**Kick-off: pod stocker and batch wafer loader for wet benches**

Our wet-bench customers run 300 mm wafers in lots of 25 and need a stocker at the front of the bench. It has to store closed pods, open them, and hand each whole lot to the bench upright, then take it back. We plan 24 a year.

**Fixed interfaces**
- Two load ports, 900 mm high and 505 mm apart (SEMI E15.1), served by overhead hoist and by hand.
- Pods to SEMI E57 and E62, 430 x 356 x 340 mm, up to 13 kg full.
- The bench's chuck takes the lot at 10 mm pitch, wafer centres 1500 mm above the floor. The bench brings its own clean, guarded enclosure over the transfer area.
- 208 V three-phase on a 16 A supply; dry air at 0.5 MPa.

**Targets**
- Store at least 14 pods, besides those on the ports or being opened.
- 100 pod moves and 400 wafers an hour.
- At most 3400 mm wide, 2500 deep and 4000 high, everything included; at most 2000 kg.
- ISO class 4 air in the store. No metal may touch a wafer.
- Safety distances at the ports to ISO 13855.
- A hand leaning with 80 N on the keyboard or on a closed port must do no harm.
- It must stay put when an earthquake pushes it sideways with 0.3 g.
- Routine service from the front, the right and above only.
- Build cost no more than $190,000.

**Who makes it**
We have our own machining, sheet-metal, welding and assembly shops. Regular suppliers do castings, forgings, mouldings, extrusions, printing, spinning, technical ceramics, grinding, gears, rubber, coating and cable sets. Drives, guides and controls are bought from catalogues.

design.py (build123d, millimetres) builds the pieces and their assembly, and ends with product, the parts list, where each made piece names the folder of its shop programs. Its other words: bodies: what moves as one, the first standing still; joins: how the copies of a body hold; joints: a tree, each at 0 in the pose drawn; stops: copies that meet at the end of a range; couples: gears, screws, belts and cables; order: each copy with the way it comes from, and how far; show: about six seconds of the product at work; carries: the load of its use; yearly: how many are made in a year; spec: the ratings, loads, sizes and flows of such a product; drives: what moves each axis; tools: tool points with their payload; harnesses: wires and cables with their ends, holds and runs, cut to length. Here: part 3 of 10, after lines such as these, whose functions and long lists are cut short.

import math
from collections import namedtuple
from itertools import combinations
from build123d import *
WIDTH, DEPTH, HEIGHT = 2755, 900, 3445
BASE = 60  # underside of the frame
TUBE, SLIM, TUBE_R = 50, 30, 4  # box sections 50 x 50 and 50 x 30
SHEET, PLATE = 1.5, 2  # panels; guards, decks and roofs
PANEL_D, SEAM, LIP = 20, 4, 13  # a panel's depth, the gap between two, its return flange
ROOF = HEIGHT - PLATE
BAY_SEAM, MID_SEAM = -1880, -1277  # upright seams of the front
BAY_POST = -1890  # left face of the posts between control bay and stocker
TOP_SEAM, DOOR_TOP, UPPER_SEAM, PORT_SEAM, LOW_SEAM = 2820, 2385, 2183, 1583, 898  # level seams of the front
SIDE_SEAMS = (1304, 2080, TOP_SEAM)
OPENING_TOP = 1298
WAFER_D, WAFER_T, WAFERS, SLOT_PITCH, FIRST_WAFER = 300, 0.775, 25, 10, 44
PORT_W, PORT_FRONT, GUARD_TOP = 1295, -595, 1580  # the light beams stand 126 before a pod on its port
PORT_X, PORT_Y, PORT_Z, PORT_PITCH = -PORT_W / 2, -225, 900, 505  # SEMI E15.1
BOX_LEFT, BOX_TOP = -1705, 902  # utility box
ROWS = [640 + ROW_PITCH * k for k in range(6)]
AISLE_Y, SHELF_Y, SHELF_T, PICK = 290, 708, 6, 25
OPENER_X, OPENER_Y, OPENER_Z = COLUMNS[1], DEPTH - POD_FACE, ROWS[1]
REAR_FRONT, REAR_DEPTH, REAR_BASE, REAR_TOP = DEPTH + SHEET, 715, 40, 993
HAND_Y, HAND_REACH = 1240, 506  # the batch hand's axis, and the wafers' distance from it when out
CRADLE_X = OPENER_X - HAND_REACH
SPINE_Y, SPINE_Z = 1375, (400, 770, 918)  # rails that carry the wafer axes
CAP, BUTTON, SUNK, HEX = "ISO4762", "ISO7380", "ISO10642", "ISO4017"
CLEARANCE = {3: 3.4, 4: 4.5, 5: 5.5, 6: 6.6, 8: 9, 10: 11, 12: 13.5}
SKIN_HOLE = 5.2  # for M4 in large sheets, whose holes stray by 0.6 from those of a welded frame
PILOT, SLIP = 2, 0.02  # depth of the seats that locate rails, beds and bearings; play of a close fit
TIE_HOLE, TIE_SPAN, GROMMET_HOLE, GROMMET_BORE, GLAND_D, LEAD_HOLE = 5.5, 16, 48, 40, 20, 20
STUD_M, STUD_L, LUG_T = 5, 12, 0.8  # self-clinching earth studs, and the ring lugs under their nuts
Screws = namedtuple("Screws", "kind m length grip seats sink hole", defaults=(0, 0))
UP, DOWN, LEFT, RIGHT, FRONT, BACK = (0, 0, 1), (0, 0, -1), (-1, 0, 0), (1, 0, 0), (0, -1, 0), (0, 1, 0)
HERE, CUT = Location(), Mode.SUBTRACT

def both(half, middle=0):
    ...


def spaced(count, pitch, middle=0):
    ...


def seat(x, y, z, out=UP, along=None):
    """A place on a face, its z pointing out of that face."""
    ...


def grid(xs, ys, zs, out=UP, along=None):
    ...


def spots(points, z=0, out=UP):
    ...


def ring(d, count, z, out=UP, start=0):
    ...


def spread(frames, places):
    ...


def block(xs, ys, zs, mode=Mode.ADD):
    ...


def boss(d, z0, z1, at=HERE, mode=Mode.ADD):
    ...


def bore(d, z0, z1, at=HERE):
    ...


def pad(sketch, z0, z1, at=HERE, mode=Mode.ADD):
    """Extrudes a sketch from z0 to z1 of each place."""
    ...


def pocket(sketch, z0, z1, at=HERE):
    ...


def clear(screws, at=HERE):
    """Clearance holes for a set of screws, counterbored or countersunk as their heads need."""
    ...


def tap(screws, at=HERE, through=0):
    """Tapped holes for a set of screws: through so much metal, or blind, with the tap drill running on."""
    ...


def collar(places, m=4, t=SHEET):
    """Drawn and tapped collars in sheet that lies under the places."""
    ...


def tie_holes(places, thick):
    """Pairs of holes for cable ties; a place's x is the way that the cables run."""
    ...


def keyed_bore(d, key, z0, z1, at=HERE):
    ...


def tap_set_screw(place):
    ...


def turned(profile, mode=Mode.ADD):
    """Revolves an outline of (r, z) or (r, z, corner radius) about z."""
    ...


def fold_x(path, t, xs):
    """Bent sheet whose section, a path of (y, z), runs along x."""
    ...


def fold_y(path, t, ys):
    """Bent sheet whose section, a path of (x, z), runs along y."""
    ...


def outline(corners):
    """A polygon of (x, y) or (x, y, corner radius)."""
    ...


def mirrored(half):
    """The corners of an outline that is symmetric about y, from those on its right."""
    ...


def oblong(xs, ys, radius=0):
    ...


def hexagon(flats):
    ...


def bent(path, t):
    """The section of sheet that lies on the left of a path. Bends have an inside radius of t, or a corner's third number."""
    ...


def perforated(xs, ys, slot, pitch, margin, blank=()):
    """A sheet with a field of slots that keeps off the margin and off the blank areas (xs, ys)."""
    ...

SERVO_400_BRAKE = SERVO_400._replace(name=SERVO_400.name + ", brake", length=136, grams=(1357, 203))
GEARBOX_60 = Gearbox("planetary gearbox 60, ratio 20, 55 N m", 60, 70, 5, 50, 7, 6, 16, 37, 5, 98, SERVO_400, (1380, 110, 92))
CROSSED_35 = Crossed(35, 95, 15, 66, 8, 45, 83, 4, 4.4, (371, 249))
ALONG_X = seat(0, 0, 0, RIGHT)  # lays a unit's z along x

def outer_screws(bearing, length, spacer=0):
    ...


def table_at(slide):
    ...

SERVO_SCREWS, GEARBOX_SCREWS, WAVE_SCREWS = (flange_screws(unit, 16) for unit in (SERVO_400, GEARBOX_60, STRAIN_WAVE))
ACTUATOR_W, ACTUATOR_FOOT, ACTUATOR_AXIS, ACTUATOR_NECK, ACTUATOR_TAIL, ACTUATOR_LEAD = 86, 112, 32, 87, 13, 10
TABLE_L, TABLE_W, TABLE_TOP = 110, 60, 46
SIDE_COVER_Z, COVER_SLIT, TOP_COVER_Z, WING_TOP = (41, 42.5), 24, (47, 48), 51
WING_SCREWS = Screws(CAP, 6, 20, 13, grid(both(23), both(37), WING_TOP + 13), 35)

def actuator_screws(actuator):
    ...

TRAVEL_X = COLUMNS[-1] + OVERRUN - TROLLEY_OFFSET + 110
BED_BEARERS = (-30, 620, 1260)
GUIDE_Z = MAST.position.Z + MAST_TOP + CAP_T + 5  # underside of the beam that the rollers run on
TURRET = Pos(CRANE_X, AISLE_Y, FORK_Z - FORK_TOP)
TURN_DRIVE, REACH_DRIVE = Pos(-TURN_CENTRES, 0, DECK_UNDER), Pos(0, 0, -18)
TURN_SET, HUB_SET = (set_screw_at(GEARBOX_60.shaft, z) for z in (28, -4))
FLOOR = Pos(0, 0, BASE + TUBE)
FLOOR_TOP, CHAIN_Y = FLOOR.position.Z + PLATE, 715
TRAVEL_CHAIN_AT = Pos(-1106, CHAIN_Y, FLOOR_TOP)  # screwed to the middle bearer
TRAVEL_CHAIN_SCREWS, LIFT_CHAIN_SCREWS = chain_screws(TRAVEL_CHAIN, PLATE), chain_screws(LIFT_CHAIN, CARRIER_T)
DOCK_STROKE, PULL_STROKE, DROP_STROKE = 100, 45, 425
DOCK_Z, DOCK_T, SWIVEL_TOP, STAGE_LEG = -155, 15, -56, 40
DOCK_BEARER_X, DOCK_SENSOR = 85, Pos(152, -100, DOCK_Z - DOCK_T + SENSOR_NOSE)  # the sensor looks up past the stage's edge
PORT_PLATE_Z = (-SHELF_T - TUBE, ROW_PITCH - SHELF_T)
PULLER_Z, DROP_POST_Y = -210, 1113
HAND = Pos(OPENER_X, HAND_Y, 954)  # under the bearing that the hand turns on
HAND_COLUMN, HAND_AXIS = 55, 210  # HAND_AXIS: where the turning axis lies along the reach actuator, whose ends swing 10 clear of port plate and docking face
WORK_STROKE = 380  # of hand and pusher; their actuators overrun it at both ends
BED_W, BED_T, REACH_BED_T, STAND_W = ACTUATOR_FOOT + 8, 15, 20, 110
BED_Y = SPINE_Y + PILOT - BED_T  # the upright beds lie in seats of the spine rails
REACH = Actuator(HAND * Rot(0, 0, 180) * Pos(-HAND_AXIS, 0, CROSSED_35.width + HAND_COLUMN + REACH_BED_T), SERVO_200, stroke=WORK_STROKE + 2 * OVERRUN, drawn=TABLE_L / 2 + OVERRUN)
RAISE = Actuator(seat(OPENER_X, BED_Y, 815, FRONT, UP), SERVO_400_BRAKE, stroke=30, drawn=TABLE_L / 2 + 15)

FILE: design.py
PUSH = REACH._replace(place=seat(CRADLE_X, BED_Y, 428, FRONT, UP), servo=SERVO_400_BRAKE)
RAISE_BED_SCREWS = Screws(CAP, 6, 16, 8, grid([z - RAISE.place.position.Z for z in SPINE_Z[1:]], both(35), -7), 7)
PUSH_BED_SCREWS = Screws(CAP, 6, 16, 8, grid([z - PUSH.place.position.Z for z in SPINE_Z[::2]], both(35), -7), 7)
HEAD_T = 20  # plates with a gearbox on one side and a crossed roller bearing on the other
HEAD_DRIVE = Pos(0, 0, -HEAD_T)
HAND_FACE = BED_Y - TABLE_TOP - HAND_Y
BRACKET_TABLE_SCREWS = Screws(CAP, 6, 30, HEAD_T, grid(both(23), both(23), TABLE_TOP + HEAD_T))
HAND_ANGLE = [(-52, PILOT), (HAND_FACE, PILOT), (HAND_FACE, -110), (HAND_FACE - HEAD_T, -110), (HAND_FACE - HEAD_T, -HEAD_T), (-52, -HEAD_T)]
HEAD_SCREWS = outer_screws(CROSSED_35, 20)
COLUMN_SCREWS = Screws(CAP, 4, 70, HAND_COLUMN + 8, ring(CROSSED_35.inner, CROSSED_35.count, CROSSED_35.width + HAND_COLUMN + 8), REACH_BED_T - 8)
BLADE_T, BLADE_FLOOR, BLADE_POCKET, BLADE_ROOT = 3.4, 2, WAFER_D + 1, (-216, -166)
BLADE_PADS, BLADE_PAD_D, BLADE_SEAT = [(-132, 0), (125, -45), (125, 45)], 10, BLADE_FLOOR + 0.3
BLADE_WALL, BLADE_RAMP = 2.7, 1.2  # a lip stands upright to the middle of the wafer's edge, and leads in above it
BLADE = Pos(HAND_REACH + HAND_AXIS - REACH.drawn - WORK_STROKE, 0, WING_TOP + 20)  # the lowest blade, on the wafers' axis, from the table
BLADES = [table_at(REACH) * BLADE * Pos(0, 0, SLOT_PITCH * k) for k in range(WAFERS)]
TIE_RODS, STACK_H = grid(sum(BLADE_ROOT) / 2, both(25), 0), WAFERS * SLOT_PITCH
ROD_FIT, ROD_SEAT = 8, 8  # the tie rods are ground: they dowel the blades to each other and to the base
CRADLE = Pos(CRADLE_X, HAND_Y, round(BLADES[WAFERS // 2].position.Z + BLADE_SEAT + WAFER_T / 2, 1))  # the middle of the middle slot lies on the tilt axis
COMB_L, COMB_W, COMB_TIP, COMB_ROOT, COMB_BACK, CHEEK_T, CRADLE_BACK = 290, 60, 143, WAFER_D / 2 + 1, 167, 10, 170
SLOTS = spaced(WAFERS, SLOT_PITCH)  # the middles of the cradle's slots, and of the pusher's grooves
SLOT_LAND, SLOT_FLANK, SLOT_ANGLE = 1.6, 5, 60  # a V leads the wafer into a slot's narrow bottom
COMB_SPREAD, COMB_INSET = 55, 0.75  # the two combs that carry upright wafers lie closer in, so that these settle by less than a pocket's play
COMBS = [Rot(0, 0, 90), *(Rot(0, 0, a) * Pos(-COMB_INSET, 0) for a in both(COMB_SPREAD, 180)), Rot(0, 0, 270)]
COMB_SCREWS = Screws(CAP, 5, 16, 4, [*grid(159, both(18), COMB_L / 2 + 4), *grid(159, both(18), -COMB_L / 2 - 4, DOWN)], 6)
CHEEK_SCREWS = Screws(CAP, 5, 20, CHEEK_T, grid((-38, 38), CRADLE_BACK + CHEEK_T, both((COMB_L + CHEEK_T) / 2), BACK))
TRUNNION = 10
TILT = CRADLE * seat(0, CRADLE_BACK + CHEEK_T + TRUNNION + CROSSED_35.width, 0, FRONT)
TRUNNION_SCREWS = Screws(CAP, 4, 20, TRUNNION + 4, ring(CROSSED_35.inner, CROSSED_35.count, CROSSED_35.width + TRUNNION + 4), 6)
STAND_PAD = TILT.position.Y - SPINE_Y - TUBE + PILOT
STAND_SCREWS = Screws(CAP, 6, 45, HEAD_T + STAND_PAD - 6, grid(both(35), [z - CRADLE.position.Z for z in SPINE_Z[1:]], 6 - HEAD_T, DOWN), 6)
PUSHER = Pos(CRADLE_X, HAND_Y, 965)  # underside of its head
ROD_L, ROD_D = 260, 24
GROOVE_ROOT, GROOVE_LAND, GROOVE_MOUTH, GROOVE_FLANK = 12, 1, 7, 3
ROD_Z, ROD_ORBIT, ROD_SPREAD = 23.5, (WAFER_D + GROOVE_ROOT) / 2, 30  # three combs on the wafers' rim let them lean half a degree
PUSHER_W, PUSHER_H = 176, 55
PUSHER_COMBS = [seat(0, ROD_ORBIT * math.sin(a), ROD_Z + ROD_ORBIT * (1 - math.cos(a)), RIGHT) for a in map(math.radians, spaced(3, ROD_SPREAD))]
PUSHER_HEAD_SCREWS = Screws(CAP, 6, 16, 4, grid(both(30), 42, 4), 6)
PUSHER_COMB_SCREWS = Screws(CAP, 5, 16, 3, [seat(0, 0, ROD_L / 2 + 3), seat(0, 0, -ROD_L / 2 - 3, DOWN)], 5)
GEAR_DRIVES = [TURRET * TURN_DRIVE, TURRET * REACH_DRIVE]
HAND_DRIVE, TILT_DRIVE = HAND * HEAD_DRIVE * Rot(0, 0, 90), TILT * HEAD_DRIVE


def actuator_bed(actuator, start, thick):
    pad(oblong((start, actuator.stroke + TABLE_L + ACTUATOR_TAIL), both(BED_W / 2), 5), -thick, 0)
    tap(actuator_screws(actuator), through=thick)


def make_raise_bed():
    with BuildPart() as plate:
        actuator_bed(RAISE, -70, BED_T)
        clear(RAISE_BED_SCREWS)
    return plate.part


def make_reach_bed():
    with BuildPart() as plate:
        actuator_bed(REACH, 0, REACH_BED_T)
        clear(COLUMN_SCREWS, REACH.place.inverse() * HAND)
    return plate.part


def make_push_bed():
    with BuildPart() as plate:
        actuator_bed(PUSH, -65, BED_T)
        clear(PUSH_BED_SCREWS)
    return plate.part


def drive_head(hub, gearbox_screws):
    """Seats for a crossed roller bearing on z = 0 and for its gearbox behind."""
    bore(GEARBOX_60.spigot, -HEAD_T, 0)
    bore(CROSSED_35.od + SLIP, 0, PILOT)
    bore(CROSSED_35.split + 4, -1, 0)
    tap(HEAD_SCREWS)
    tap(gearbox_screws, HEAD_DRIVE)
    bore(3.5, 0, 45, hub * HUB_SET)  # for the set screw's key


def drive_hub(length, hole):
    with BuildPart() as hub:
        boss(60, CROSSED_35.width, CROSSED_35.width + length)
        boss(CROSSED_35.bore - 0.04, -8, CROSSED_35.width)
        keyed_bore(GEARBOX_60.shaft, GEARBOX_60.key, -8, CROSSED_35.width + length)
        tap_set_screw(HUB_SET)
        bore(hole, 0, length, ring(CROSSED_35.inner, CROSSED_35.count, CROSSED_35.width))
    return hub.part


def make_hand_bracket():
    with BuildPart() as bracket:
        pad(outline(HAND_ANGLE), -52, 52, ALONG_X)
        drive_head(Rot(0, 0, 90), WAVE_SCREWS)
        clear(BRACKET_TABLE_SCREWS, HAND.inverse() * table_at(RAISE))
    return bracket.part


def make_hand_column():
    """Its key is fitted tight (P9), and the set screw takes the play out of the bore."""
    return drive_hub(HAND_COLUMN, 5.8)


def make_hand_base():
    with BuildPart() as plate:
        pad(oblong((-45, BLADE.position.X + BLADE_ROOT[1]), both(47), 5), WING_TOP, BLADE.position.Z)
        clear(WING_SCREWS)
        bore(ROD_FIT, -ROD_SEAT, 0, spread(BLADE, TIE_RODS))
        bore(6, WING_TOP - BLADE.position.Z, 0, spread(BLADE, TIE_RODS))
    return plate.part


def make_blade():
    """The wafer lies on three pads in a pocket, between a lip at the root and one on each prong."""
    side = [(BLADE_ROOT[0], 40, 5), (-130, 40, 30), (-70, 60, 30), (152, 60, 8), (152, 30, 8), (-20, 30, 28)]
    with BuildPart() as blade:
        pad(outline([*side, *[(x, -y, r) for x, y, r in side[::-1]]]), 0, SLOT_PITCH)
        block((BLADE_ROOT[1], WAFER_D), both(70), (BLADE_T, SLOT_PITCH), CUT)
        turned([(0, BLADE_FLOOR), (BLADE_POCKET / 2, BLADE_FLOOR), (BLADE_POCKET / 2, BLADE_WALL), (BLADE_POCKET / 2 + BLADE_RAMP, BLADE_T), (0, BLADE_T)], CUT)
        boss(BLADE_PAD_D, BLADE_FLOOR, BLADE_SEAT, spots(BLADE_PADS))
        bore(ROD_FIT, 0, SLOT_PITCH, TIE_RODS)
    return blade.part


def make_blade_cap():
    with BuildPart() as cap:
        pad(oblong(BLADE_ROOT, both(40), 5), 0, 6)
        bore(CLEARANCE[6], 0, 6, TIE_RODS)
    return cap.part


def make_tie_rod():
    with BuildPart() as rod:
        boss(ROD_FIT - SLIP, -ROD_SEAT, STACK_H - 1)
        boss(6, -ROD_SEAT - 12, STACK_H + 14)
        pocket(hexagon(3), STACK_H + 10, STACK_H + 14)
    return rod.part


def make_wafer():
    with BuildPart() as wafer:
        boss(WAFER_D, 0, WAFER_T)
        pocket(outline([(WAFER_D / 2 - 1, 0), (WAFER_D / 2 + 1, 2), (WAFER_D / 2 + 1, -2)]), 0, WAFER_T)
    return wafer.part


def make_tilt_stand():
    foot, knee = SPINE_Z[1] - 25 - CRADLE.position.Z, SPINE_Z[2] + 25 - CRADLE.position.Z
    with BuildPart() as stand:
        pad(outline(mirrored([(STAND_W / 2, foot), (STAND_W / 2, STAND_W / 2, 40)])), -HEAD_T, PILOT)
        block(both(STAND_W / 2), (foot, knee), (0, STAND_PAD))
        drive_head(HERE, GEARBOX_SCREWS)
        clear(STAND_SCREWS)
    return stand.part


def make_trunnion():
    return drive_hub(TRUNNION, CLEARANCE[4])


def make_cradle_back():
    with BuildPart() as plate:
        block(both(46), (CRADLE_BACK, CRADLE_BACK + CHEEK_T), both(COMB_L / 2 + CHEEK_T))
        clear(CHEEK_SCREWS)
        clear(TRUNNION_SCREWS, CRADLE.inverse() * TILT)
    return plate.part


def cradle_cheek(zs):
    side = [(-60, 100, 30), (46, 130, 5), (46, CRADLE_BACK), (-80, CRADLE_BACK, 10), (-135, 112, 10)]
    with BuildPart() as cheek:
        pad(outline([*side, *[(x, -y, *r) for x, y, *r in side[::-1]]]), *zs)
        clear(COMB_SCREWS, COMBS)
        tap(CHEEK_SCREWS)
    return cheek.part


def make_upper_cheek():
    return cradle_cheek((COMB_L / 2, COMB_L / 2 + CHEEK_T))


def make_lower_cheek():
    return cradle_cheek((-COMB_L / 2 - CHEEK_T, -COMB_L / 2))


def make_cradle_comb():
    land, mouth = SLOT_LAND / 2, SLOT_LAND / 2 + SLOT_FLANK * math.tan(math.radians(SLOT_ANGLE / 2))
    flank = [(COMB_TIP, mouth), (COMB_TIP + SLOT_FLANK, land), (COMB_ROOT, land)]
    slots = [(x, z - side * w) for z in SLOTS for side in (1, -1) for x, w in flank[::side]]
    with BuildPart() as comb:
        pad(outline([(COMB_BACK, -COMB_L / 2), (COMB_TIP, -COMB_L / 2), *slots, (COMB_TIP, COMB_L / 2), (COMB_BACK, COMB_L / 2)]), *both(COMB_W / 2), seat(0, 0, 0, FRONT))
        tap(COMB_SCREWS)
    return comb.part


def make_pusher_column():
    on_table = table_at(PUSH).inverse() * PUSHER
    top = on_table.position.X
    with BuildPart() as column:
        pad(outline([(-35, 0), (40, 0), (40, 14), (top, 14), (top, 44), (-35, 44)]), -47, 47, seat(0, 0, WING_TOP, FRONT))
        clear(WING_SCREWS)
        tap(PUSHER_HEAD_SCREWS, on_table)
    return column.part


def make_pusher_head():
    with BuildPart() as head:
        pad(outline(mirrored([(ROD_L / 2 + 8, 0), (ROD_L / 2 + 8, PUSHER_H), (ROD_L / 2, PUSHER_H), (ROD_L / 2, 10)])), *both(PUSHER_W / 2), seat(0, 0, 0, FRONT))
        clear(PUSHER_HEAD_SCREWS)
        clear(PUSHER_COMB_SCREWS, PUSHER_COMBS)
    return head.part


def make_pusher_comb():
    r = ROD_D / 2
    flank = [(r, GROOVE_MOUTH / 2), (r - GROOVE_FLANK, GROOVE_LAND / 2), (GROOVE_ROOT / 2, GROOVE_LAND / 2)]
    grooves = [(x, z - side * w) for z in SLOTS for side in (1, -1) for x, w in flank[::side]]
    with BuildPart() as comb:
        turned([(0, -ROD_L / 2), (r, -ROD_L / 2), *grooves, (r, ROD_L / 2), (0, ROD_L / 2)])
        tap(PUSHER_COMB_SCREWS)
    return comb.part


# ======== Panels: origin in the middle of the outer face, y up, z outward
Panel = namedtuple("Panel", "place w h")
GAP, BEND = SEAM / 2, 2 * SHEET  # half a seam; the outside radius of a bend
LONG_R = 2.5  # inside the folds of the longest panels, which go over a wider die
FACE = -PANEL_D  # y of the cabinet's front
PANEL_SCREW_END, PANEL_SCREW_EDGE = 80, 9
PORT_PANEL_D, PORT_DOOR_SEAM, FASCIA_Z = 30, -380, 745
PORT_RAIL_Y = PORT_FRONT + PORT_PANEL_D


def front_panel(x0, x1, z0, z1, y=FACE):
    return Panel(seat((x0 + x1) / 2, y, (z0 + z1) / 2, FRONT), x1 - x0, z1 - z0)


def side_panel(z0, z1):
    return Panel(seat(0, DEPTH / 2, (z0 + z1) / 2, RIGHT), DEPTH - 2 * TUBE - SEAM, z1 - z0)


def on_front(x, z, y=FACE):
    return seat(x, y, z, FRONT)


def behind(places):
    return spread(places, seat(0, 0, -SHEET, DOWN))


BAY_X, MID_X, MAIN_X = (-WIDTH, BAY_SEAM - GAP), (BAY_SEAM + GAP, MID_SEAM - GAP), (MID_SEAM + GAP, 0)
BAY_TOP_PANEL, MID_TOP_PANEL, MAIN_TOP_PANEL = (front_panel(*xs, TOP_SEAM + GAP, HEIGHT) for xs in (BAY_X, MID_X, MAIN_X))
TOWER_PANEL = front_panel(*BAY_X, DOOR_TOP + GAP, TOP_SEAM - GAP)
CONTROL_DOOR = front_panel(*BAY_X, BASE, DOOR_TOP - GAP)
CAMERA_PANEL = front_panel(*MID_X, PORT_SEAM + GAP, TOP_SEAM - GAP)
MID_PANEL = front_panel(*MID_X, LOW_SEAM + GAP, PORT_SEAM - GAP)
MID_LOW_PANEL = front_panel(MID_X[0], -PORT_W - GAP, BASE, LOW_SEAM - GAP)
UPPER_HATCH = front_panel(*MAIN_X, UPPER_SEAM + GAP, TOP_SEAM - GAP)
LOWER_HATCH = front_panel(*MAIN_X, PORT_SEAM + GAP, UPPER_SEAM - GAP)
HEADER = front_panel(MAIN_X[0], -PLATE - 1, OPENING_TOP, PORT_SEAM - GAP)
SIDE_PANELS = [side_panel(z0, z1) for z0, z1 in zip((BASE, *(z + GAP for z in SIDE_SEAMS)), (*(z - GAP for z in SIDE_SEAMS), HEIGHT))]
PORT_DOOR = front_panel(TUBE - PORT_W + SEAM, PORT_DOOR_SEAM - GAP, BASE + 5, FASCIA_Z - 5, PORT_FRONT)
PORT_PANEL = front_panel(PORT_DOOR_SEAM + GAP, -TUBE - GAP, BASE, FASCIA_Z - 5, PORT_FRONT)
BOX_PANEL = front_panel(BOX_LEFT, -PORT_W - GAP, BASE, BOX_TOP - PLATE, PORT_FRONT)


def lip_seats(panel, depth):
    return spread(panel.place, grid(both(panel.w / 2 - PANEL_SCREW_END), both(panel.h / 2 - PANEL_SCREW_EDGE), -depth, DOWN))


def skin_screws(thick, seats):
    return Screws(BUTTON, 4, 8, thick, seats, hole=SKIN_HOLE)


# Fixed panels are screwed from inside, through the rails
FIXED_PANELS = (BAY_TOP_PANEL, MID_TOP_PANEL, MAIN_TOP_PANEL, TOWER_PANEL, CAMERA_PANEL, MID_PANEL)
PANEL_SCREWS = Screws(CAP, 4, 35, SLIM, [s for p in FIXED_PANELS for s in lip_seats(p, PANEL_D + SLIM)])
PORT_PANEL_SCREWS = Screws(CAP, 4, 55, TUBE, [s for p in (PORT_PANEL, BOX_PANEL) for s in lip_seats(p, PORT_PANEL_D + TUBE)])

# Hatches hang on a hook rail, and are tipped out at the top to lift them off; their cam locks reach into slots in the posts. A lock's x is the way its cam points
LOCK_D, LOCK_FLATS, LOCK_L, CAM_L, CAM_W, CAM_T, CAM_PLAY = 19, 16, 25, 55, 16, 2, 0.5
FRONT_LOCK_X, FRONT_LOCK_Z, SIDE_LOCK_Y, SIDE_LOCK_Z = both(555, PORT_X), (1451, 2080, 2547), both(356, DEPTH / 2), (1151, 1926, 2666, 3364)
FRONT_HOOK_Z, SIDE_HOOK_Z = (OPENING_TOP + 27, PORT_SEAM, UPPER_SEAM), (260, *SIDE_SEAMS)  # middles of the rails
HATCH_LOCKS = [seat(x, FACE, z, FRONT, way) for z in FRONT_LOCK_Z for x, way in zip(FRONT_LOCK_X, (LEFT, RIGHT))]
HATCH_LOCKS += [seat(0, y, z, RIGHT, way) for z in SIDE_LOCK_Z for y, way in zip(SIDE_LOCK_Y, (FRONT, BACK))]
DOOR_LOCKS = [on_front(-1960, 1274), on_front(-420, 516, PORT_FRONT)]
LOCKS = HATCH_LOCKS + DOOR_LOCKS
HOOKS = spread(Pos(0, 0, TUBE / 2), grid(PORT_X, FACE, FRONT_HOOK_Z, FRONT) + grid(0, DEPTH / 2, SIDE_HOOK_Z, RIGHT))
# An overhead hatch's hook has a square lip, which jams behind the rail: unlocked, the hatch leans out 5 degrees and stays until it is lifted
HOOK_LIP, HOOK_PLAY = 25, 1.5
LOW_HATCHES, LOW_HOOK_LIP = (1, 4), 10  # header and bottom side hatch: their lips slope, and roll off the rail within the seam
# A safety switch in the rail behind the top of each hatch senses its skin
SAFETY_SWITCH_L, HATCH_NOSE, SWITCH_DROP = 66, SLIM + PANEL_D - SHEET - 2.5, 13
HATCH_SWITCHES = grid(-110, SLIM, [z - SWITCH_DROP for z in (PORT_SEAM, UPPER_SEAM, TOP_SEAM)], FRONT)
HATCH_SWITCHES += grid(-PANEL_D - SLIM, 150, [z - SWITCH_DROP for z in (*SIDE_SEAMS, GUIDE_Z + TUBE / 2)], RIGHT)

# Covers over the transport bolts' holes
COVER_H, COVER_W, WIDE_COVER_W = 132, 62, 110
COVER_Z = BASE + 3 + COVER_H / 2
CORNER_COVERS, WIDE_COVER = grid(0, (-440, 815), COVER_Z, RIGHT), on_front(-1620, COVER_Z, PORT_FRONT)
COVER_SCREWS = Screws(BUTTON, 3, 5, SHEET, spots([(10, 38), (-10, -38)], SHEET))
COVER_PLACES = [CORNER_COVERS[0], *(place * seat(0, 0, SHEET, DOWN) for place in (CORNER_COVERS[1], WIDE_COVER))]  # two are turned over
COVER_FIXING = COVER_SCREWS._replace(seats=spread(CORNER_COVERS[0], COVER_SCREWS.seats) + spread([CORNER_COVERS[1], WIDE_COVER], spots([(-10, 38), (10, -38)], SHEET)))

ANCHOR_Y, ANCHOR_L, ANCHOR_H, ANCHOR_TOE, ANCHOR_T = 413, 510, 106, 160, 10
ANCHORS = [Pos(-PANEL_D, ANCHOR_Y), Pos(-WIDTH, ANCHOR_Y) * Rot(0, 0, 180)]
ANCHOR_BOLTS = Screws(HEX, 12, 30, ANCHOR_T + SHEET, grid(ANCHOR_T, spaced(3, 200), BASE + TUBE / 2, RIGHT))

# Left wall, partition, rear wall and floors
WALL_SEAM = (BASE + ROOF) / 2
WALL_W, WALL_H = DEPTH - 2 * TUBE - SEAM, WALL_SEAM - BASE - GAP
WALLS = grid((-WIDTH, BAY_POST - SHEET), DEPTH / 2, both(WALL_H / 2 + GAP, WALL_SEAM), LEFT)
BACK_SEAM, BACK_H = BAY_POST + TUBE / 2, (HEIGHT - PORT_SEAM - GAP - SEAM) / 2
BACK_X = ((-WIDTH, BACK_SEAM - GAP), (BACK_SEAM + GAP, 0))
BAY_BACK, *MAIN_BACKS = (Panel(seat(sum(xs) / 2, DEPTH + PANEL_D, top - h / 2, BACK, UP), h, xs[1] - xs[0])
                         for xs, top, h in ((BACK_X[0], HEIGHT, 2 * BACK_H + SEAM), (BACK_X[1], HEIGHT, BACK_H), (BACK_X[1], HEIGHT - BACK_H - SEAM, BACK_H)))
BACKPLATE_Z = (525, 1925)  # the rails behind the control gear
BAY_SCREW_X, SHEET_SCREW_Z = both(255, sum(BACK_X[0]) / 2), (1050, 1530)
BACK_SCREWS = Screws(CAP, 4, 8, SHEET, [s * Rot(180, 0, 0) for p in (BAY_BACK, *MAIN_BACKS) for s in lip_seats(p, PANEL_D - SHEET)], PANEL_D)
MAIN_SHEET_SCREWS = skin_screws(SHEET, grid((BACK_X[1][0] + 13, -15), REAR_FRONT, SHEET_SCREW_Z, BACK) + grid((-1300, -400), REAR_FRONT, ROWS[0] - SHELF_T - TUBE / 2, BACK))
GRILLE_SCREWS = skin_screws(PLATE, grid([TRAVEL_X - x for x in BED_BEARERS[::2]], (505, 830), BASE + TUBE + PLATE))
ROOF_SCREWS, BAY_ROOF_SCREWS = (skin_screws(PLATE, grid(xs, (15, DEPTH - 15), HEIGHT)) for xs in ((-1790, -120), BAY_SCREW_X))
BAY_SHEET_SCREWS = skin_screws(SHEET, grid(BAY_SCREW_X, REAR_FRONT, (BASE + TUBE / 2, BACKPLATE_Z[0]), BACK) + grid([x + 12 for x in (-WIDTH, BAY_POST)], REAR_FRONT, SHEET_SCREW_Z[1], BACK))

LOWER_WALL_SCREWS, UPPER_WALL_SCREWS = (skin_screws(SHEET, grid(-WIDTH, both(300, DEPTH / 2), zs, LEFT)) for zs in (WALL_SEAM - 13, (WALL_SEAM + 13, ROOF - 12)))  # the anchor holds the wall's foot

# Grommets, the mains gland and the places of cable ties
PARTITION_X, GROMMET_Z, RISER_Y, WAFER_LINE_Y, TRAVEL_LINE_Y, FAN_LINE_Y = BAY_POST - SHEET, 150, 100, 800, 620, 665
PARTITION_GROMMETS = [seat(PARTITION_X, y, z, LEFT) for y, z in ((CHAIN_Y, GROMMET_Z), (WAFER_LINE_Y, GROMMET_Z), (88, GROMMET_Z), (720, 1290), (RISER_Y, 2647), (FAN_LINE_Y, 3330))]
CRANE_GROMMET, WAFER_GROMMET, PORT_GROMMET, SHELF_GROMMET, CAMERA_GROMMET, FAN_GROMMET = PARTITION_GROMMETS
BACK_GROMMET, AIR_GROMMET = seat(-1770, REAR_FRONT, GROMMET_Z, BACK), seat(-740, REAR_FRONT, 500, BACK)
MAINS_GLAND, HOST_GROMMET, GUARD_GROMMET = Pos(-2500, 740, FLOOR_TOP), Pos(-1990, 190, FLOOR_TOP), seat(-PORT_W, -130, 480, LEFT)
PORT_LINE_TIES, FAN_LINE_TIES = grid(PARTITION_X, RISER_Y, spaced(4, -210, 745), LEFT, DOWN), grid(PARTITION_X, FAN_LINE_Y, spaced(10, 260, 1980), LEFT, UP)
PARTITION_TIES = [*grid(PARTITION_X, (600, 260), 1200, LEFT), *(seat(PARTITION_X, RISER_Y, z, LEFT, UP) for z in spaced(5, 290, 1930))]
SHELF_TIES = [seat(PARTITION_X, 800, z - 50 if k > 1 else z + 50, LEFT, UP if k > 1 else DOWN) for k, z in enumerate(ROWS)]
BAY_FLOOR_TIES = grid(spaced(3, 250, -2280), WAFER_LINE_Y, FLOOR_TOP)
HINGE_POST_TIE = seat(TUBE - WIDTH, TUBE / 2, 1080, RIGHT, DOWN)
BEARER_TIE = seat(OPENER_X - DOCK_BEARER_X, OPENER_Y - DOCK_STROKE / 2, OPENER_Z + DOCK_Z - DOCK_T - TUBE, DOWN, LEFT)
DROP_POST_TIE = seat(OPENER_X + TUBE / 2, DROP_POST_Y + 33, 500, RIGHT, DOWN)


def tray(panel, depth=PANEL_D, lip=0, r=SHEET):
    """A panel with four folded edges; lip: return flanges at top and bottom."""
    x, y = panel.w / 2, panel.h / 2
    rim = [(y, -depth, r), (y, 0, r), (-y, 0, r), (-y, -depth, r)]
    fold_x([(y - lip, -depth), *rim, (lip - y, -depth)] if lip else rim, SHEET, both(x - r - SHEET))
    fold_y([(x, -depth), (x, 0, r), (-x, 0, r), (-x, -depth)], SHEET, both(y - r - SHEET))


def on_panel(panel, places):
    """Those of the places that lie on a panel, in its own coordinates."""
    near = spread(panel.place.inverse(), places)
    return [p for p in near if abs(p.position.X) < panel.w / 2 and abs(p.position.Y) < panel.h / 2 and abs(p.position.Z) < 90]


def fixed_tray(panel, depth=PANEL_D):
    tray(panel, depth, LIP)
    collar(on_panel(panel, lip_seats(panel, depth)))


def locked_tray(panel, r=SHEET):
    tray(panel, r=r)
    pocket(double_d(0.1), -SHEET, 0, on_panel(panel, LOCKS))


def double_d(play):
    with BuildSketch() as shape:
        Circle(LOCK_D / 2 + play)
        Rectangle(2 * LOCK_D, LOCK_FLATS + 2 * play, mode=Mode.INTERSECT)
    return shape.sketch


def plain_panel(panel, depth=PANEL_D):
    with BuildPart() as sheet:
        fixed_tray(panel, depth)
    return sheet.part


def hatch(panel):
    with BuildPart() as sheet:
        locked_tray(panel)
    return sheet.part


def make_bay_top_panel():
    return plain_panel(BAY_TOP_PANEL)


def make_mid_top_panel():
    return plain_panel(MID_TOP_PANEL)


def make_main_top_panel():
    return plain_panel(MAIN_TOP_PANEL)


def make_mid_panel():
    return plain_panel(MID_PANEL)


def make_mid_low_panel():
    with BuildPart() as sheet:
        tray(MID_LOW_PANEL)
    return sheet.part


def make_port_panel():
    with BuildPart() as sheet:
        fixed_tray(PORT_PANEL, PORT_PANEL_D)
        pocket(oblong((0, CAM_L), both(45)), -PORT_PANEL_D, CAM_PLAY - LOCK_L, PORT_PANEL.place.inverse() * DOOR_LOCKS[1])  # the door's cam turns behind the flange
    return sheet.part


def make_header():
    with BuildPart() as sheet:
        locked_tray(HEADER)
        for x in PORT_SIDES:  # its top tips out between the rails of the port's guards
            pocket(oblong((-SEAM, TUBE + SEAM), (-SLIM - SEAM, SEAM)), -PANEL_D, 0, HEADER.place.inverse() * on_front(x, GUARD_TOP))
    return sheet.part


def make_lower_hatch():
    return hatch(LOWER_HATCH)


def make_upper_hatch():
    return hatch(UPPER_HATCH)


def make_lower_side_hatch():
    return hatch(SIDE_PANELS[1])


def make_upper_side_hatch():
    return hatch(SIDE_PANELS[2])


def make_top_side_hatch():
    return hatch(SIDE_PANELS[3])


def make_bottom_side_hatch():
    panel = SIDE_PANELS[0]
    with BuildPart() as sheet:
        locked_tray(panel)
        block(both(ANCHOR_L / 2 + SEAM, ANCHOR_Y - DEPTH / 2), (-panel.h / 2, ANCHOR_H + 8 - BASE - panel.h / 2), (-PANEL_D, 0), CUT)
        bore(COVER_SCREWS.m, -2 * SHEET, 0, on_panel(panel, COVER_FIXING.seats))
    return sheet.part


def make_tower_panel():
    with BuildPart() as sheet:
        fixed_tray(TOWER_PANEL)
        bore(BUTTON_HOLE, -SHEET, 0, on_panel(TOWER_PANEL, TOWER))
    return sheet.part


def make_camera_panel():
    with BuildPart() as sheet:
        fixed_tray(CAMERA_PANEL)
        bore(BUTTON_HOLE, -SHEET, 0, on_panel(CAMERA_PANEL, CAMERA))
    return sheet.part


def make_box_panel():
    with BuildPart() as sheet:
        fixed_tray(BOX_PANEL, PORT_PANEL_D)
        bore(COVER_SCREWS.m, -2 * SHEET, 0, on_panel(BOX_PANEL, COVER_FIXING.seats))
    return sheet.part


def corner_cover(width):
    with BuildPart() as cover:
        pad(oblong((COVER_W / 2 - width, COVER_W / 2), both(COVER_H / 2), 2), 0, SHEET)
        clear(COVER_SCREWS)
    return cover.part


def make_corner_cover():
    return corner_cover(COVER_W)


def make_wide_corner_cover():
    return corner_cover(WIDE_COVER_W)


def hatch_hook(knee, tip):
    with BuildPart() as hook:
        fold_x([(28, -SHEET), (0, -SHEET), (0, knee), tip], PLATE, both(300))
    return hook.part


def make_hatch_hook():
    knee = -PANEL_D - SLIM - HOOK_PLAY
    return hatch_hook(knee, (-HOOK_LIP, knee))


def make_low_hatch_hook():
    knee = -PANEL_D - SLIM + 1.5
    return hatch_hook(knee, (-LOW_HOOK_LIP, knee - LOW_HOOK_LIP))


def make_lock_barrel():
    with BuildPart() as barrel:
        turned([(0, 0), (14, 0), (14, 5, 3), (0, 5)])
        pad(double_d(0), -LOCK_L, 0)
        pad(outline(mirrored([(LOCK_FLATS / 2 + 0.8, -SHEET), (LOCK_FLATS / 2, -8)])), -4, 4, ALONG_X)  # clips
        bore(13.1, -LOCK_L, 5)
    return barrel.part


def make_lock_plug():
    with BuildPart() as plug:
        boss(13, -LOCK_L - 0.05, 5)
        pad(oblong((-8, CAM_L), both(CAM_W / 2), 7), -LOCK_L - 0.05 - CAM_T, -LOCK_L - 0.05)
        block(both(1.1), both(3.8), (-11, 5), CUT)  # keyway
    return plug.part


def back_panel(panel):
    with BuildPart() as sheet:
        tray(panel, PANEL_D, LIP, LONG_R)
        clear(BACK_SCREWS._replace(seats=on_panel(panel, BACK_SCREWS.seats)))
    return sheet.part


def make_bay_back_panel():
    return back_panel(BAY_BACK)


def make_main_back_panel():
    return back_panel(MAIN_BACKS[0])


def wall_sheet():
    fold_y([(WALL_W / 2, -PANEL_D), (WALL_W / 2, 0), (-WALL_W / 2, 0), (-WALL_W / 2, -PANEL_D)], SHEET, both(WALL_H / 2 - TUBE - 5))
    block(both(WALL_W / 2 - BEND), both(WALL_H / 2), (-SHEET, 0))


def make_wall_panel():
    with BuildPart() as sheet:
        wall_sheet()
        clear(UPPER_WALL_SCREWS, WALLS[1].inverse())
    return sheet.part


def partition(place):
    panel = Panel(place, WALL_W, WALL_H)
    with BuildPart() as sheet:
        wall_sheet()
        bore(GROMMET_HOLE, -SHEET, 0, on_panel(panel, PARTITION_GROMMETS))
        tie_holes(on_panel(panel, PARTITION_TIES + SHELF_TIES + PORT_LINE_TIES + FAN_LINE_TIES), SHEET)
    return sheet.part


def make_lower_partition():
    return partition(WALLS[2])


def make_upper_partition():
    return partition(WALLS[3])


def make_grommet(thick):
    r, lip = GROMMET_HOLE / 2, 2.5
    with BuildPart() as grommet:
        turned([(GROMMET_BORE / 2, lip, 2), (r + 4, lip, 1.5), (r + 4, 0), (r, 0), (r, -thick), (r + 2, -thick), (r - 1, -thick - lip), (GROMMET_BORE / 2, -thick - lip, 2)])
    return grommet.part


def make_gland(d, flats, cable):
    with BuildPart() as gland:
        turned([(cable / 2, -9), (d / 2, -9), (d / 2, 1.3 * d, 0.15 * d), (cable / 2, 1.3 * d)])
        pad(hexagon(flats), 0, 0.3 * d, grid(0, 0, (0, 0.7 * d)))
        bore(cable, 0, d)
    return gland.part


def make_anchor_wall_panel():
    with BuildPart() as sheet:
        wall_sheet()
        clear(ANCHOR_BOLTS, WALLS[0].inverse() * ANCHORS[1])
        clear(LOWER_WALL_SCREWS, WALLS[0].inverse())
    return sheet.part


BACK_WALL = seat(0, REAR_FRONT, 0, FRONT)


def make_bay_back_sheet():
    with BuildPart() as sheet:
        pad(perforated(BACK_X[0], (BASE, PORT_SEAM - GAP), (60, 5), (80, 20), 100, [(BACK_X[0], (300, 1330))]), 0, SHEET)
        clear(BAY_SHEET_SCREWS, BACK_WALL.inverse())
    return sheet.part


def make_main_back_sheet():
    with BuildPart() as sheet:
        pad(oblong(BACK_X[1], (BASE, PORT_SEAM - GAP)), 0, SHEET)
        pocket(oblong(both(237, OPENER_X), (OPENER_Z + PORT_PLATE_Z[0] - GAP, OPENER_Z + PORT_PLATE_Z[1] + GAP), 6), 0, SHEET)
        clear(MAIN_SHEET_SCREWS, BACK_WALL.inverse())
        clear(REAR_BOLTS, BACK_WALL.inverse())
        bore(GROMMET_HOLE, -SHEET, 0, spread(BACK_WALL.inverse(), [BACK_GROMMET, AIR_GROMMET]))
    return sheet.part


def make_bay_floor():
    with BuildPart() as sheet:
        pad(oblong((TUBE - WIDTH + 6, BAY_POST - 6), (20, DEPTH - 20), 4), 0, PLATE)
        bore(GLAND_D + 0.2, -PLATE, 0, FLOOR.inverse() * MAINS_GLAND)
        bore(GROMMET_HOLE, -PLATE, 0, FLOOR.inverse() * HOST_GROMMET)
        tie_holes(spread(FLOOR.inverse(), BAY_FLOOR_TIES), PLATE)
    return sheet.part


def make_floor_grille():
    with BuildPart() as sheet:
        pad(perforated((BAY_POST + TUBE + 6, -TUBE - 6), (490, DEPTH - TUBE - 5), (10, 80), (30, 95), 30), 0, PLATE)
        clear(GRILLE_SCREWS, FLOOR.inverse())
        clear(TRAVEL_CHAIN_SCREWS, FLOOR.inverse() * TRAVEL_CHAIN_AT)
    return sheet.part


def make_floor_guard():
    """Stitch-welded under the frame: it lets the air out and keeps fingers from the crane"""
    with BuildPart() as sheet:
        pad(perforated((INSIDE - 20, SIDE_X + 10), both(DEPTH / 2 - TUBE + 10, DEPTH / 2), (8, 170), (24, 190), 30), 0, SHEET)
    return sheet.part


def make_anchor_foot():
    with BuildPart() as plate:
        pad(oblong((0, ANCHOR_TOE), both(ANCHOR_L / 2), 2), 0, ANCHOR_T)
        bore(14, 0, ANCHOR_T, grid(100, spaced(3, 200), 0))  # for the floor's anchors
    return plate.part


def make_anchor_back():
    with BuildPart() as plate:
        block((0, ANCHOR_T), both(ANCHOR_L / 2), (ANCHOR_T, ANCHOR_H))
        clear(ANCHOR_BOLTS)
    return plate.part


def make_anchor_gusset():
    with BuildPart() as gusset:
        pad(outline([(0, 0), (140, 0), (140, 4), (4, 84), (0, 84)]), -ANCHOR_T / 2, ANCHOR_T / 2)
    return gusset.part


# ======== Roof and fan filter unit
FFU = Pos(-850, 355, HEIGHT)
FFU_L, FFU_W, FFU_H, FFU_FLANGE, FFU_R = 1540, 610, 55, 24, 3.5
HOOD_D, HOOD_H, HOOD_R, INLET_D = 560, 90, 58, 190
FANS = grid(both(385), 0, FFU_H)
FILTER_L, FILTER_W, FILTER_H, FILTER_RIM, GASKET_T = 730, 570, 66, 18, 4  # the fan housing squeezes the foam gasket from 6
WELL_L, WELL_W, WELL_H = 2 * FILTER_L + 1, FILTER_W + 1, FILTER_H + GASKET_T  # filter frames come up to 2 under size
FILTERS = grid(both(FILTER_L / 2 + 0.1), 0, -WELL_H, DOWN)
FFU_SCREWS = skin_screws(SHEET, grid(spaced(3, 690), both(FFU_W / 2 + FFU_FLANGE - 8), SHEET))
# The filters lie on their gaskets in a tray under the roof. With the fan housing unplugged and lifted off by its handles, they lift out upward
FILTER_CLAMPS, FILTER_CLAMP_L = [Rot(0, 0, 180), HERE], 1180
BRIDGE_W, CHANNEL_H = 120, 30  # channels stiffen the fans' bridges and the tray between the filters
HOOD_SCREWS = Screws(BUTTON, 3, 5, SHEET, ring(HOOD_D + 18, 4, SHEET, UP, 45))
FAN_SCREWS = Screws(CAP, 4, 12, SHEET + PLATE, ring(58, 4, -SHEET - PLATE, DOWN, 45))
FAN_OUTLET = 7  # the sleeve of a motor's lead reaches through bridge and channel
FFU_HANDLES = [seat(x, 0, FFU_H, UP, BACK) for x in both(710)]
HANDLE_SPAN, HANDLE_H, HANDLE_D = 120, 38, 8
FFU_HANDLE_SCREWS, COVER_HANDLE_SCREWS = (Screws(CAP, 4, 12, t, grid(both(HANDLE_SPAN / 2), 0, -t, DOWN)) for t in (SHEET, PLATE))
FFU_SOCKETS, FFU_SWITCH = seat(612, -FFU_W / 2, 26, FRONT), seat(738, -FFU_W / 2, 19, FRONT)
ROOF_EYE = Pos(-45, 575, HEIGHT)  # a tether for tools; it is no anchor for a person
FAN_INLET, INLET_W, INLET_H, INLET_L = seat(-750, 190, -PLATE, DOWN, BACK), 27.4, 19.8, 24  # IEC 60320 C14
ROOF_STUD = FFU * Pos(FAN_INLET.position.X, 280)  # in the plenum


def roof_sheet(x0, x1):
    pad(oblong((x0, x1), (0, DEPTH)), ROOF, HEIGHT)
    pocket(oblong(both(TUBE / 2 + 1), both(TUBE / 2 + 1), 2), ROOF, HEIGHT, spots(POSTS))


def make_bay_roof():
    with BuildPart() as sheet:
        roof_sheet(*BACK_X[0])
        clear(BAY_ROOF_SCREWS)
    return sheet.part


def make_main_roof():
    with BuildPart() as sheet:
        roof_sheet(BACK_X[1][0], -PANEL_D - 1)
        pocket(oblong(both(WELL_L / 2), both(WELL_W / 2), 1), -PLATE, 0, FFU)
        clear(ROOF_SCREWS)
        tap(FFU_SCREWS, FFU, PLATE)
        pocket(oblong(both(INLET_W / 2), both(INLET_H / 2), 1), -PLATE, 0, FFU * FAN_INLET)
        bore(CLEARANCE[6], -PLATE, 0, ROOF_EYE)
        bore(STUD_M, -PLATE, 0, ROOF_STUD)
    return sheet.part


def make_fan_housing():
    x, y = FFU_L / 2, FFU_W / 2
    with BuildSketch() as opening:  # a bridge is left across it for the motor
        Circle(HOOD_D / 2 - 15)
        Rectangle(BRIDGE_W, HOOD_D, mode=CUT)
    with BuildPart() as housing:
        fold_x(mirrored([(y + FFU_FLANGE, SHEET), (y, SHEET, FFU_R), (y, FFU_H, FFU_R)]), SHEET, both(x - FFU_R - SHEET))
        fold_y(mirrored([(x, 0), (x, FFU_H, FFU_R)]), SHEET, both(y - FFU_R - SHEET))
        for side in (-1, 1):  # the end walls reach to the long ones, and the corners are sealed
            block((side * (x - SHEET), side * x), both(y), (0, FFU_H - FFU_R - SHEET))
            block(both(x - SHEET - 0.4), (side * (y - SHEET), side * y), both(FFU_H / 2 - FFU_R - SHEET, FFU_H / 2))
        pocket(opening.sketch, -SHEET, 0, FANS)
        tap(HOOD_SCREWS, FANS, SHEET)
        clear(FFU_SCREWS)
        clear(FAN_SCREWS, FANS)
        bore(LEAD_HOLE, -SHEET, 0, FANS)
        clear(FFU_HANDLE_SCREWS, FFU_HANDLES)
        bore(BUTTON_HOLE, -SHEET, 0, [FFU_SOCKETS, FFU_SWITCH])
    return housing.part


def hood_section():
    r, top = HOOD_D / 2 - SHEET, HOOD_H - SHEET
    return bent([(INLET_D / 2, top), (r, top, HOOD_R), (r, 0, 3), (r + 18, 0)], SHEET)


def make_fan_hood():
    with BuildPart() as hood:
        revolve(Plane.XZ * hood_section(), Axis.Z)
        clear(HOOD_SCREWS)
    return hood.part


def make_inlet_guard():
    with BuildPart() as guard:
        boss(INLET_D + 60, 0, SHEET)
        for x in spaced(16, 11):
            pocket(oblong(both(4, x), both(round(math.sqrt((INLET_D / 2) ** 2 - x * x)))), 0, SHEET)
    return guard.part


def make_fan_motor():
    with BuildPart() as stator:
        boss(80, 0, 10)
        boss(70, 10, 40)
        boss(12, -FAN_OUTLET, 0)
        tap(FAN_SCREWS)
    return stator.part


def make_fan_wheel():
    with BuildPart() as wheel:
        turned([(35.05, 10.05), (140, 10.05), (140, 12), (46, 12), (46, 46), (0, 46), (0, 40.05), (35.05, 40.05)])
        turned([(100, 62), (140, 62), (140, 64), (102, 64), (102, HOOD_H - 5), (100, HOOD_H - 5)])
        pad(outline([(90, 0), (115, 32), (118, 72), (116, 72), (113, 33), (89, 2)]), 12, 62, [Rot(0, 0, 360 * k / 7) for k in range(7)])
    return wheel.part


def make_filter():
    low = -GASKET_T - FILTER_H
    with BuildPart() as panel:
        block(both(FILTER_L / 2), both(FILTER_W / 2), (low, -GASKET_T))
        block(both(FILTER_L / 2 - 2), both(FILTER_W / 2 - 2), (-GASKET_T, 0))
        for zs in ((low, low + 5), (-GASKET_T - 5, 0)):  # the pleated pack lies back in its frame
            pocket(oblong(both(FILTER_L / 2 - FILTER_RIM), both(FILTER_W / 2 - FILTER_RIM)), *zs)
    return panel.part


def make_filter_tray():
    """It is welded airtight to the roof and at its corners, which are drawn open"""
    x, y, low = WELL_L / 2 + PLATE, WELL_W / 2 + PLATE, -WELL_H - PLATE
    with BuildPart() as well:
        fold_x([(-y, -PLATE), (-y, low), (y, low), (y, -PLATE)], PLATE, both(x - 2 * PLATE))
        fold_y([(-x, -PLATE), (-x, low), (x, low), (x, -PLATE)], PLATE, both(y - 2 * PLATE))
        pocket(oblong(both(FILTER_L / 2 - FILTER_RIM), both(FILTER_W / 2 - FILTER_RIM), 10), 0, PLATE, FILTERS)
    return well.part


def make_filter_clamp():
    """An angle, spot-welded inside the fan housing, which bears on the filters' frames."""
    wall = FFU_W / 2 - SHEET
    with BuildPart() as clamp:
        fold_x([(FILTER_W / 2 - 13, 0), (wall, 0), (wall, 20)], PLATE, both(FILTER_CLAMP_L / 2))
    return clamp.part


def channel(width, length):
    """Its web lies on z = 0."""
    fold_y([(-width / 2, CHANNEL_H), (-width / 2, 0), (width / 2, 0), (width / 2, CHANNEL_H)], PLATE, both(length / 2))


def make_roof_channel():
    with BuildPart() as stiffener:
        channel(2 * FILTER_RIM, FILTER_W)
    return stiffener.part


def make_fan_channel():
    with BuildPart() as stiffener:
        channel(BRIDGE_W - 4, FFU_W - 10)
        clear(FAN_SCREWS, seat(0, 0, -SHEET, DOWN).inverse())
        bore(LEAD_HOLE, 0, PLATE)
    return stiffener.part


def make_handle():
    x, z = HANDLE_SPAN / 2, HANDLE_H - HANDLE_D / 2
    with BuildPart() as handle:
        with BuildLine():
            FilletPolyline((-x, 0, 0), (-x, 0, z), (x, 0, z), (x, 0, 0), radius=10)
        with BuildSketch(Pos(-x, 0)):
            Circle(HANDLE_D / 2)
        sweep()
        bore(4, 0, 12, grid(both(x), 0, 0))
    return handle.part


def make_fan_sockets():
    with BuildPart() as box:
        pad(oblong(both(64), both(21), 3), 0, 15)
        pocket(oblong(both(22), both(7), 2), 5, 15, grid(both(31), 6, 0))
        boss(BUTTON_D, -12, 0)
    return box.part


def make_fan_inlet():
    x, y = INLET_W / 2, INLET_H / 2
    with BuildPart() as inlet:
        pad(oblong(both(x + 2), both(y + 2), 2), 0, 3)
        pad(oblong(both(x), both(y), 1), -INLET_L, 0)
        pad(outline(mirrored([(x + 0.6, -PLATE), (x, -8)])), -4, 4, seat(0, 0, 0, FRONT))  # barbs
        pocket(oblong(both(x - 1.1), both(y - 1.3), 1), -14, 3)
        pad(oblong(both(1), both(2)), -14, -1, spots([(-7, -2), (0, 2), (7, -2)]))
    return inlet.part


def make_fan_switch():
    with BuildPart() as box:
        pad(oblong(both(27), both(13), 2), 0, 6)
        pad(oblong(both(18), both(8), 2), 6, 9)
        boss(BUTTON_D, -12, 0)
    return box.part


# ======== Console
BUTTON_D, BUTTON_HOLE, SWITCH_L = 22, 22.3, 45  # IEC 60947-5-1
CONSOLE_X = sum(BAY_X) / 2
SCREEN_W, SCREEN_H, SCREEN_D, SCREEN_RIM = 378, 330, 42, 12
GLASS_W, GLASS_H, GLASS_RISE, GLASS_ROOM = 304, 232, 14, 1.5  # the glass is taped into its rebate, with room round its edge
SCREENS = [on_front(CONSOLE_X + 8, z) for z in (1410, 1771)]
SCREEN_SCREWS = Screws(CAP, 4, 8, PLATE, grid(both(50), 0, -SCREEN_D - PLATE, DOWN))  # VESA 100
BUZZER, RESET = (on_front(-2071, z) for z in (1424, 1364))
PULL_W, PULL_H, PULL_RIM = 90, 140, 12
PULLS = [on_front(-2027, 1274), on_front(-491, 516, PORT_FRONT)]
TOWER, TOWER_D, TOWER_OUT, LENS_Z, LENS_H, TOWER_TOP = on_front(CONSOLE_X, 2608), 70, 62, 105, 41, 321
CAMERA = on_front(-1705, 2647)
HINGE_X, HINGE_D, HINGE_L = -WIDTH - 6, 11, 40
HINGES = grid(HINGE_X, 0, (300, 1220, 2140))
TRAY = Pos(-2372.5, FACE, 985)  # under the keyboard tray, on the door
TRAY_W, TRAY_FRONT, TRAY_BACK, TRAY_LOW, TRAY_SLOPE = 555, -390, -140, 34, 16.5
TRAY_HIGH = TRAY_LOW + (TRAY_BACK - TRAY_FRONT) * math.tan(math.radians(TRAY_SLOPE))
TRAY_ARMS, ARM_W, ARM_H, ARM_T, ARM_TIP, BRACKET_W, BRACKET_T = grid(both(190), 0, 0), 175, 41, 3, -275, 160, 5
# The tray folds down, and so leaves the stop buttons free. Level, the arms' heels lie on the brackets; hanging, their webs lie on the brackets' noses
FOLD_Y, FOLD_Z, ARM_HEEL, ARM_TAIL = -119, -23, 16, 88
TRAY_PIVOTS = [seat(-BRACKET_W / 2, FOLD_Y, FOLD_Z, LEFT), seat(BRACKET_W / 2, FOLD_Y, FOLD_Z, RIGHT)]
FOLD_M, FOLD_THREAD, FOLD_SHOULDER_D, FOLD_SHOULDER_L, FOLD_HEAD_D, FOLD_HEAD_H, FOLD_PLAY = 10, 8, 13, 8, 24, 5, 0.5
# An index plunger inside the right bracket drops into the arm's tail and holds the tray level
CATCH_M, CATCH_PITCH, CATCH_THREAD, CATCH_PIN, CATCH_TRAVEL, CATCH_NOSE = 16, 1.5, 26, 10, 8, 4
CATCH_COLLAR_D, CATCH_COLLAR_Z = 12.5, (18, 21)  # in the plunger's spring chamber, whose ends stop it
TRAY_CATCH = seat(-BRACKET_W / 2 - CATCH_NOSE, FOLD_Y + ARM_TAIL - 16, -26, RIGHT)
DOOR_STUD = seat(-35, SHEET + PLATE, -485, BACK)  # on the left backing
KEYBOARD = Pos(0, TRAY_FRONT, TRAY_LOW) * Rot(TRAY_SLOPE, 0, 0) * Pos(0, 130, 0)
KEYBOARD_T, KEYBOARD_SCREW_X = 11, both(85)  # its screws lie between the arms
KEYBOARD_SCREWS = Screws(CAP, 4, 8, SHEET, grid(KEYBOARD_SCREW_X, 0, -SHEET, DOWN), 80)
KEYBOARD_LEAD, ARM_LEAD, BRACKET_LEAD = Pos(-110, 30), Pos(0, -235), seat(0, 0, -24, BACK)  # holes on the way of the keyboard's lead
BRACKET_TIE, TRAY_ARM_TIE = seat(0, -50, -ARM_T - BRACKET_T, DOWN, FRONT), seat(0, -190, -ARM_T, DOWN, FRONT)  # hold it on both sides of the pivots
KEEPER = Pos(BAY_POST, 0, DOOR_LOCKS[0].position.Z)
INTERLOCKS = [Pos(BAY_POST, 0, 1600), seat(-480, PORT_FRONT + PANEL_D, FASCIA_Z - TUBE, LEFT, UP)]  # behind the control door and the door under the port
INTERLOCK_SCREWS = Screws(CAP, 4, 35, 25, grid(-25, 25, both(39), LEFT))
INTERLOCK_L = 88
INTERLOCK_LEADS = [seat(-12.5, 25, way[2] * INTERLOCK_L / 2, way) for way in (DOWN, UP)]  # a switch goes on either way round
TARGET_SCREWS = Screws(CAP, 4, 18, 8, grid(-15, FACE + SHEET + 23, both(30), BACK), 5)


def pull_cutout(panel):
    pocket(oblong(both(PULL_W / 2 - PULL_RIM), both(PULL_H / 2 - PULL_RIM), 4), -SHEET, 0, on_panel(panel, PULLS))


def make_control_door():
    with BuildPart() as door:
        locked_tray(CONTROL_DOOR, LONG_R)
        pull_cutout(CONTROL_DOOR)
        pocket(oblong(both(SCREEN_W / 2 - SCREEN_RIM + 0.3), both(SCREEN_H / 2 - SCREEN_RIM + 0.3), 2), -SHEET, 0, on_panel(CONTROL_DOOR, SCREENS))
        bore(BUTTON_HOLE, -SHEET, 0, on_panel(CONTROL_DOOR, [BUZZER, RESET, *STOPS]))
        bore(LEAD_HOLE, 0, SHEET, CONTROL_DOOR.place.inverse() * TRAY * TRAY_ARMS[0] * BRACKET_LEAD)
    return door.part


def make_door_stiffener():
    """A hat section, spot-welded inside the door"""
    with BuildPart() as hat:
        fold_y([(-32, 0), (-16, 0, LONG_R), (-16, 15, LONG_R), (16, 15, LONG_R), (16, 0, LONG_R), (32, 0)], SHEET, both(CONTROL_DOOR.h / 2 - 60))
        bore(9, 0, SHEET, grid(0, spaced(5, 500), 15))  # drains
    return hat.part


def make_door_channel():
    """Spot-welded between pull and lock, it keeps the door's free corners shut"""
    with BuildPart() as channel:
        fold_y([(-15, 0), (0, 0, LONG_R), (0, 60, LONG_R), (-25, 60)], SHEET, both(CONTROL_DOOR.h / 2 - 60))
    return channel.part


def glass_outline(room=0):
    return oblong(both(GLASS_W / 2 + room), both(GLASS_H / 2 + room, GLASS_RISE))
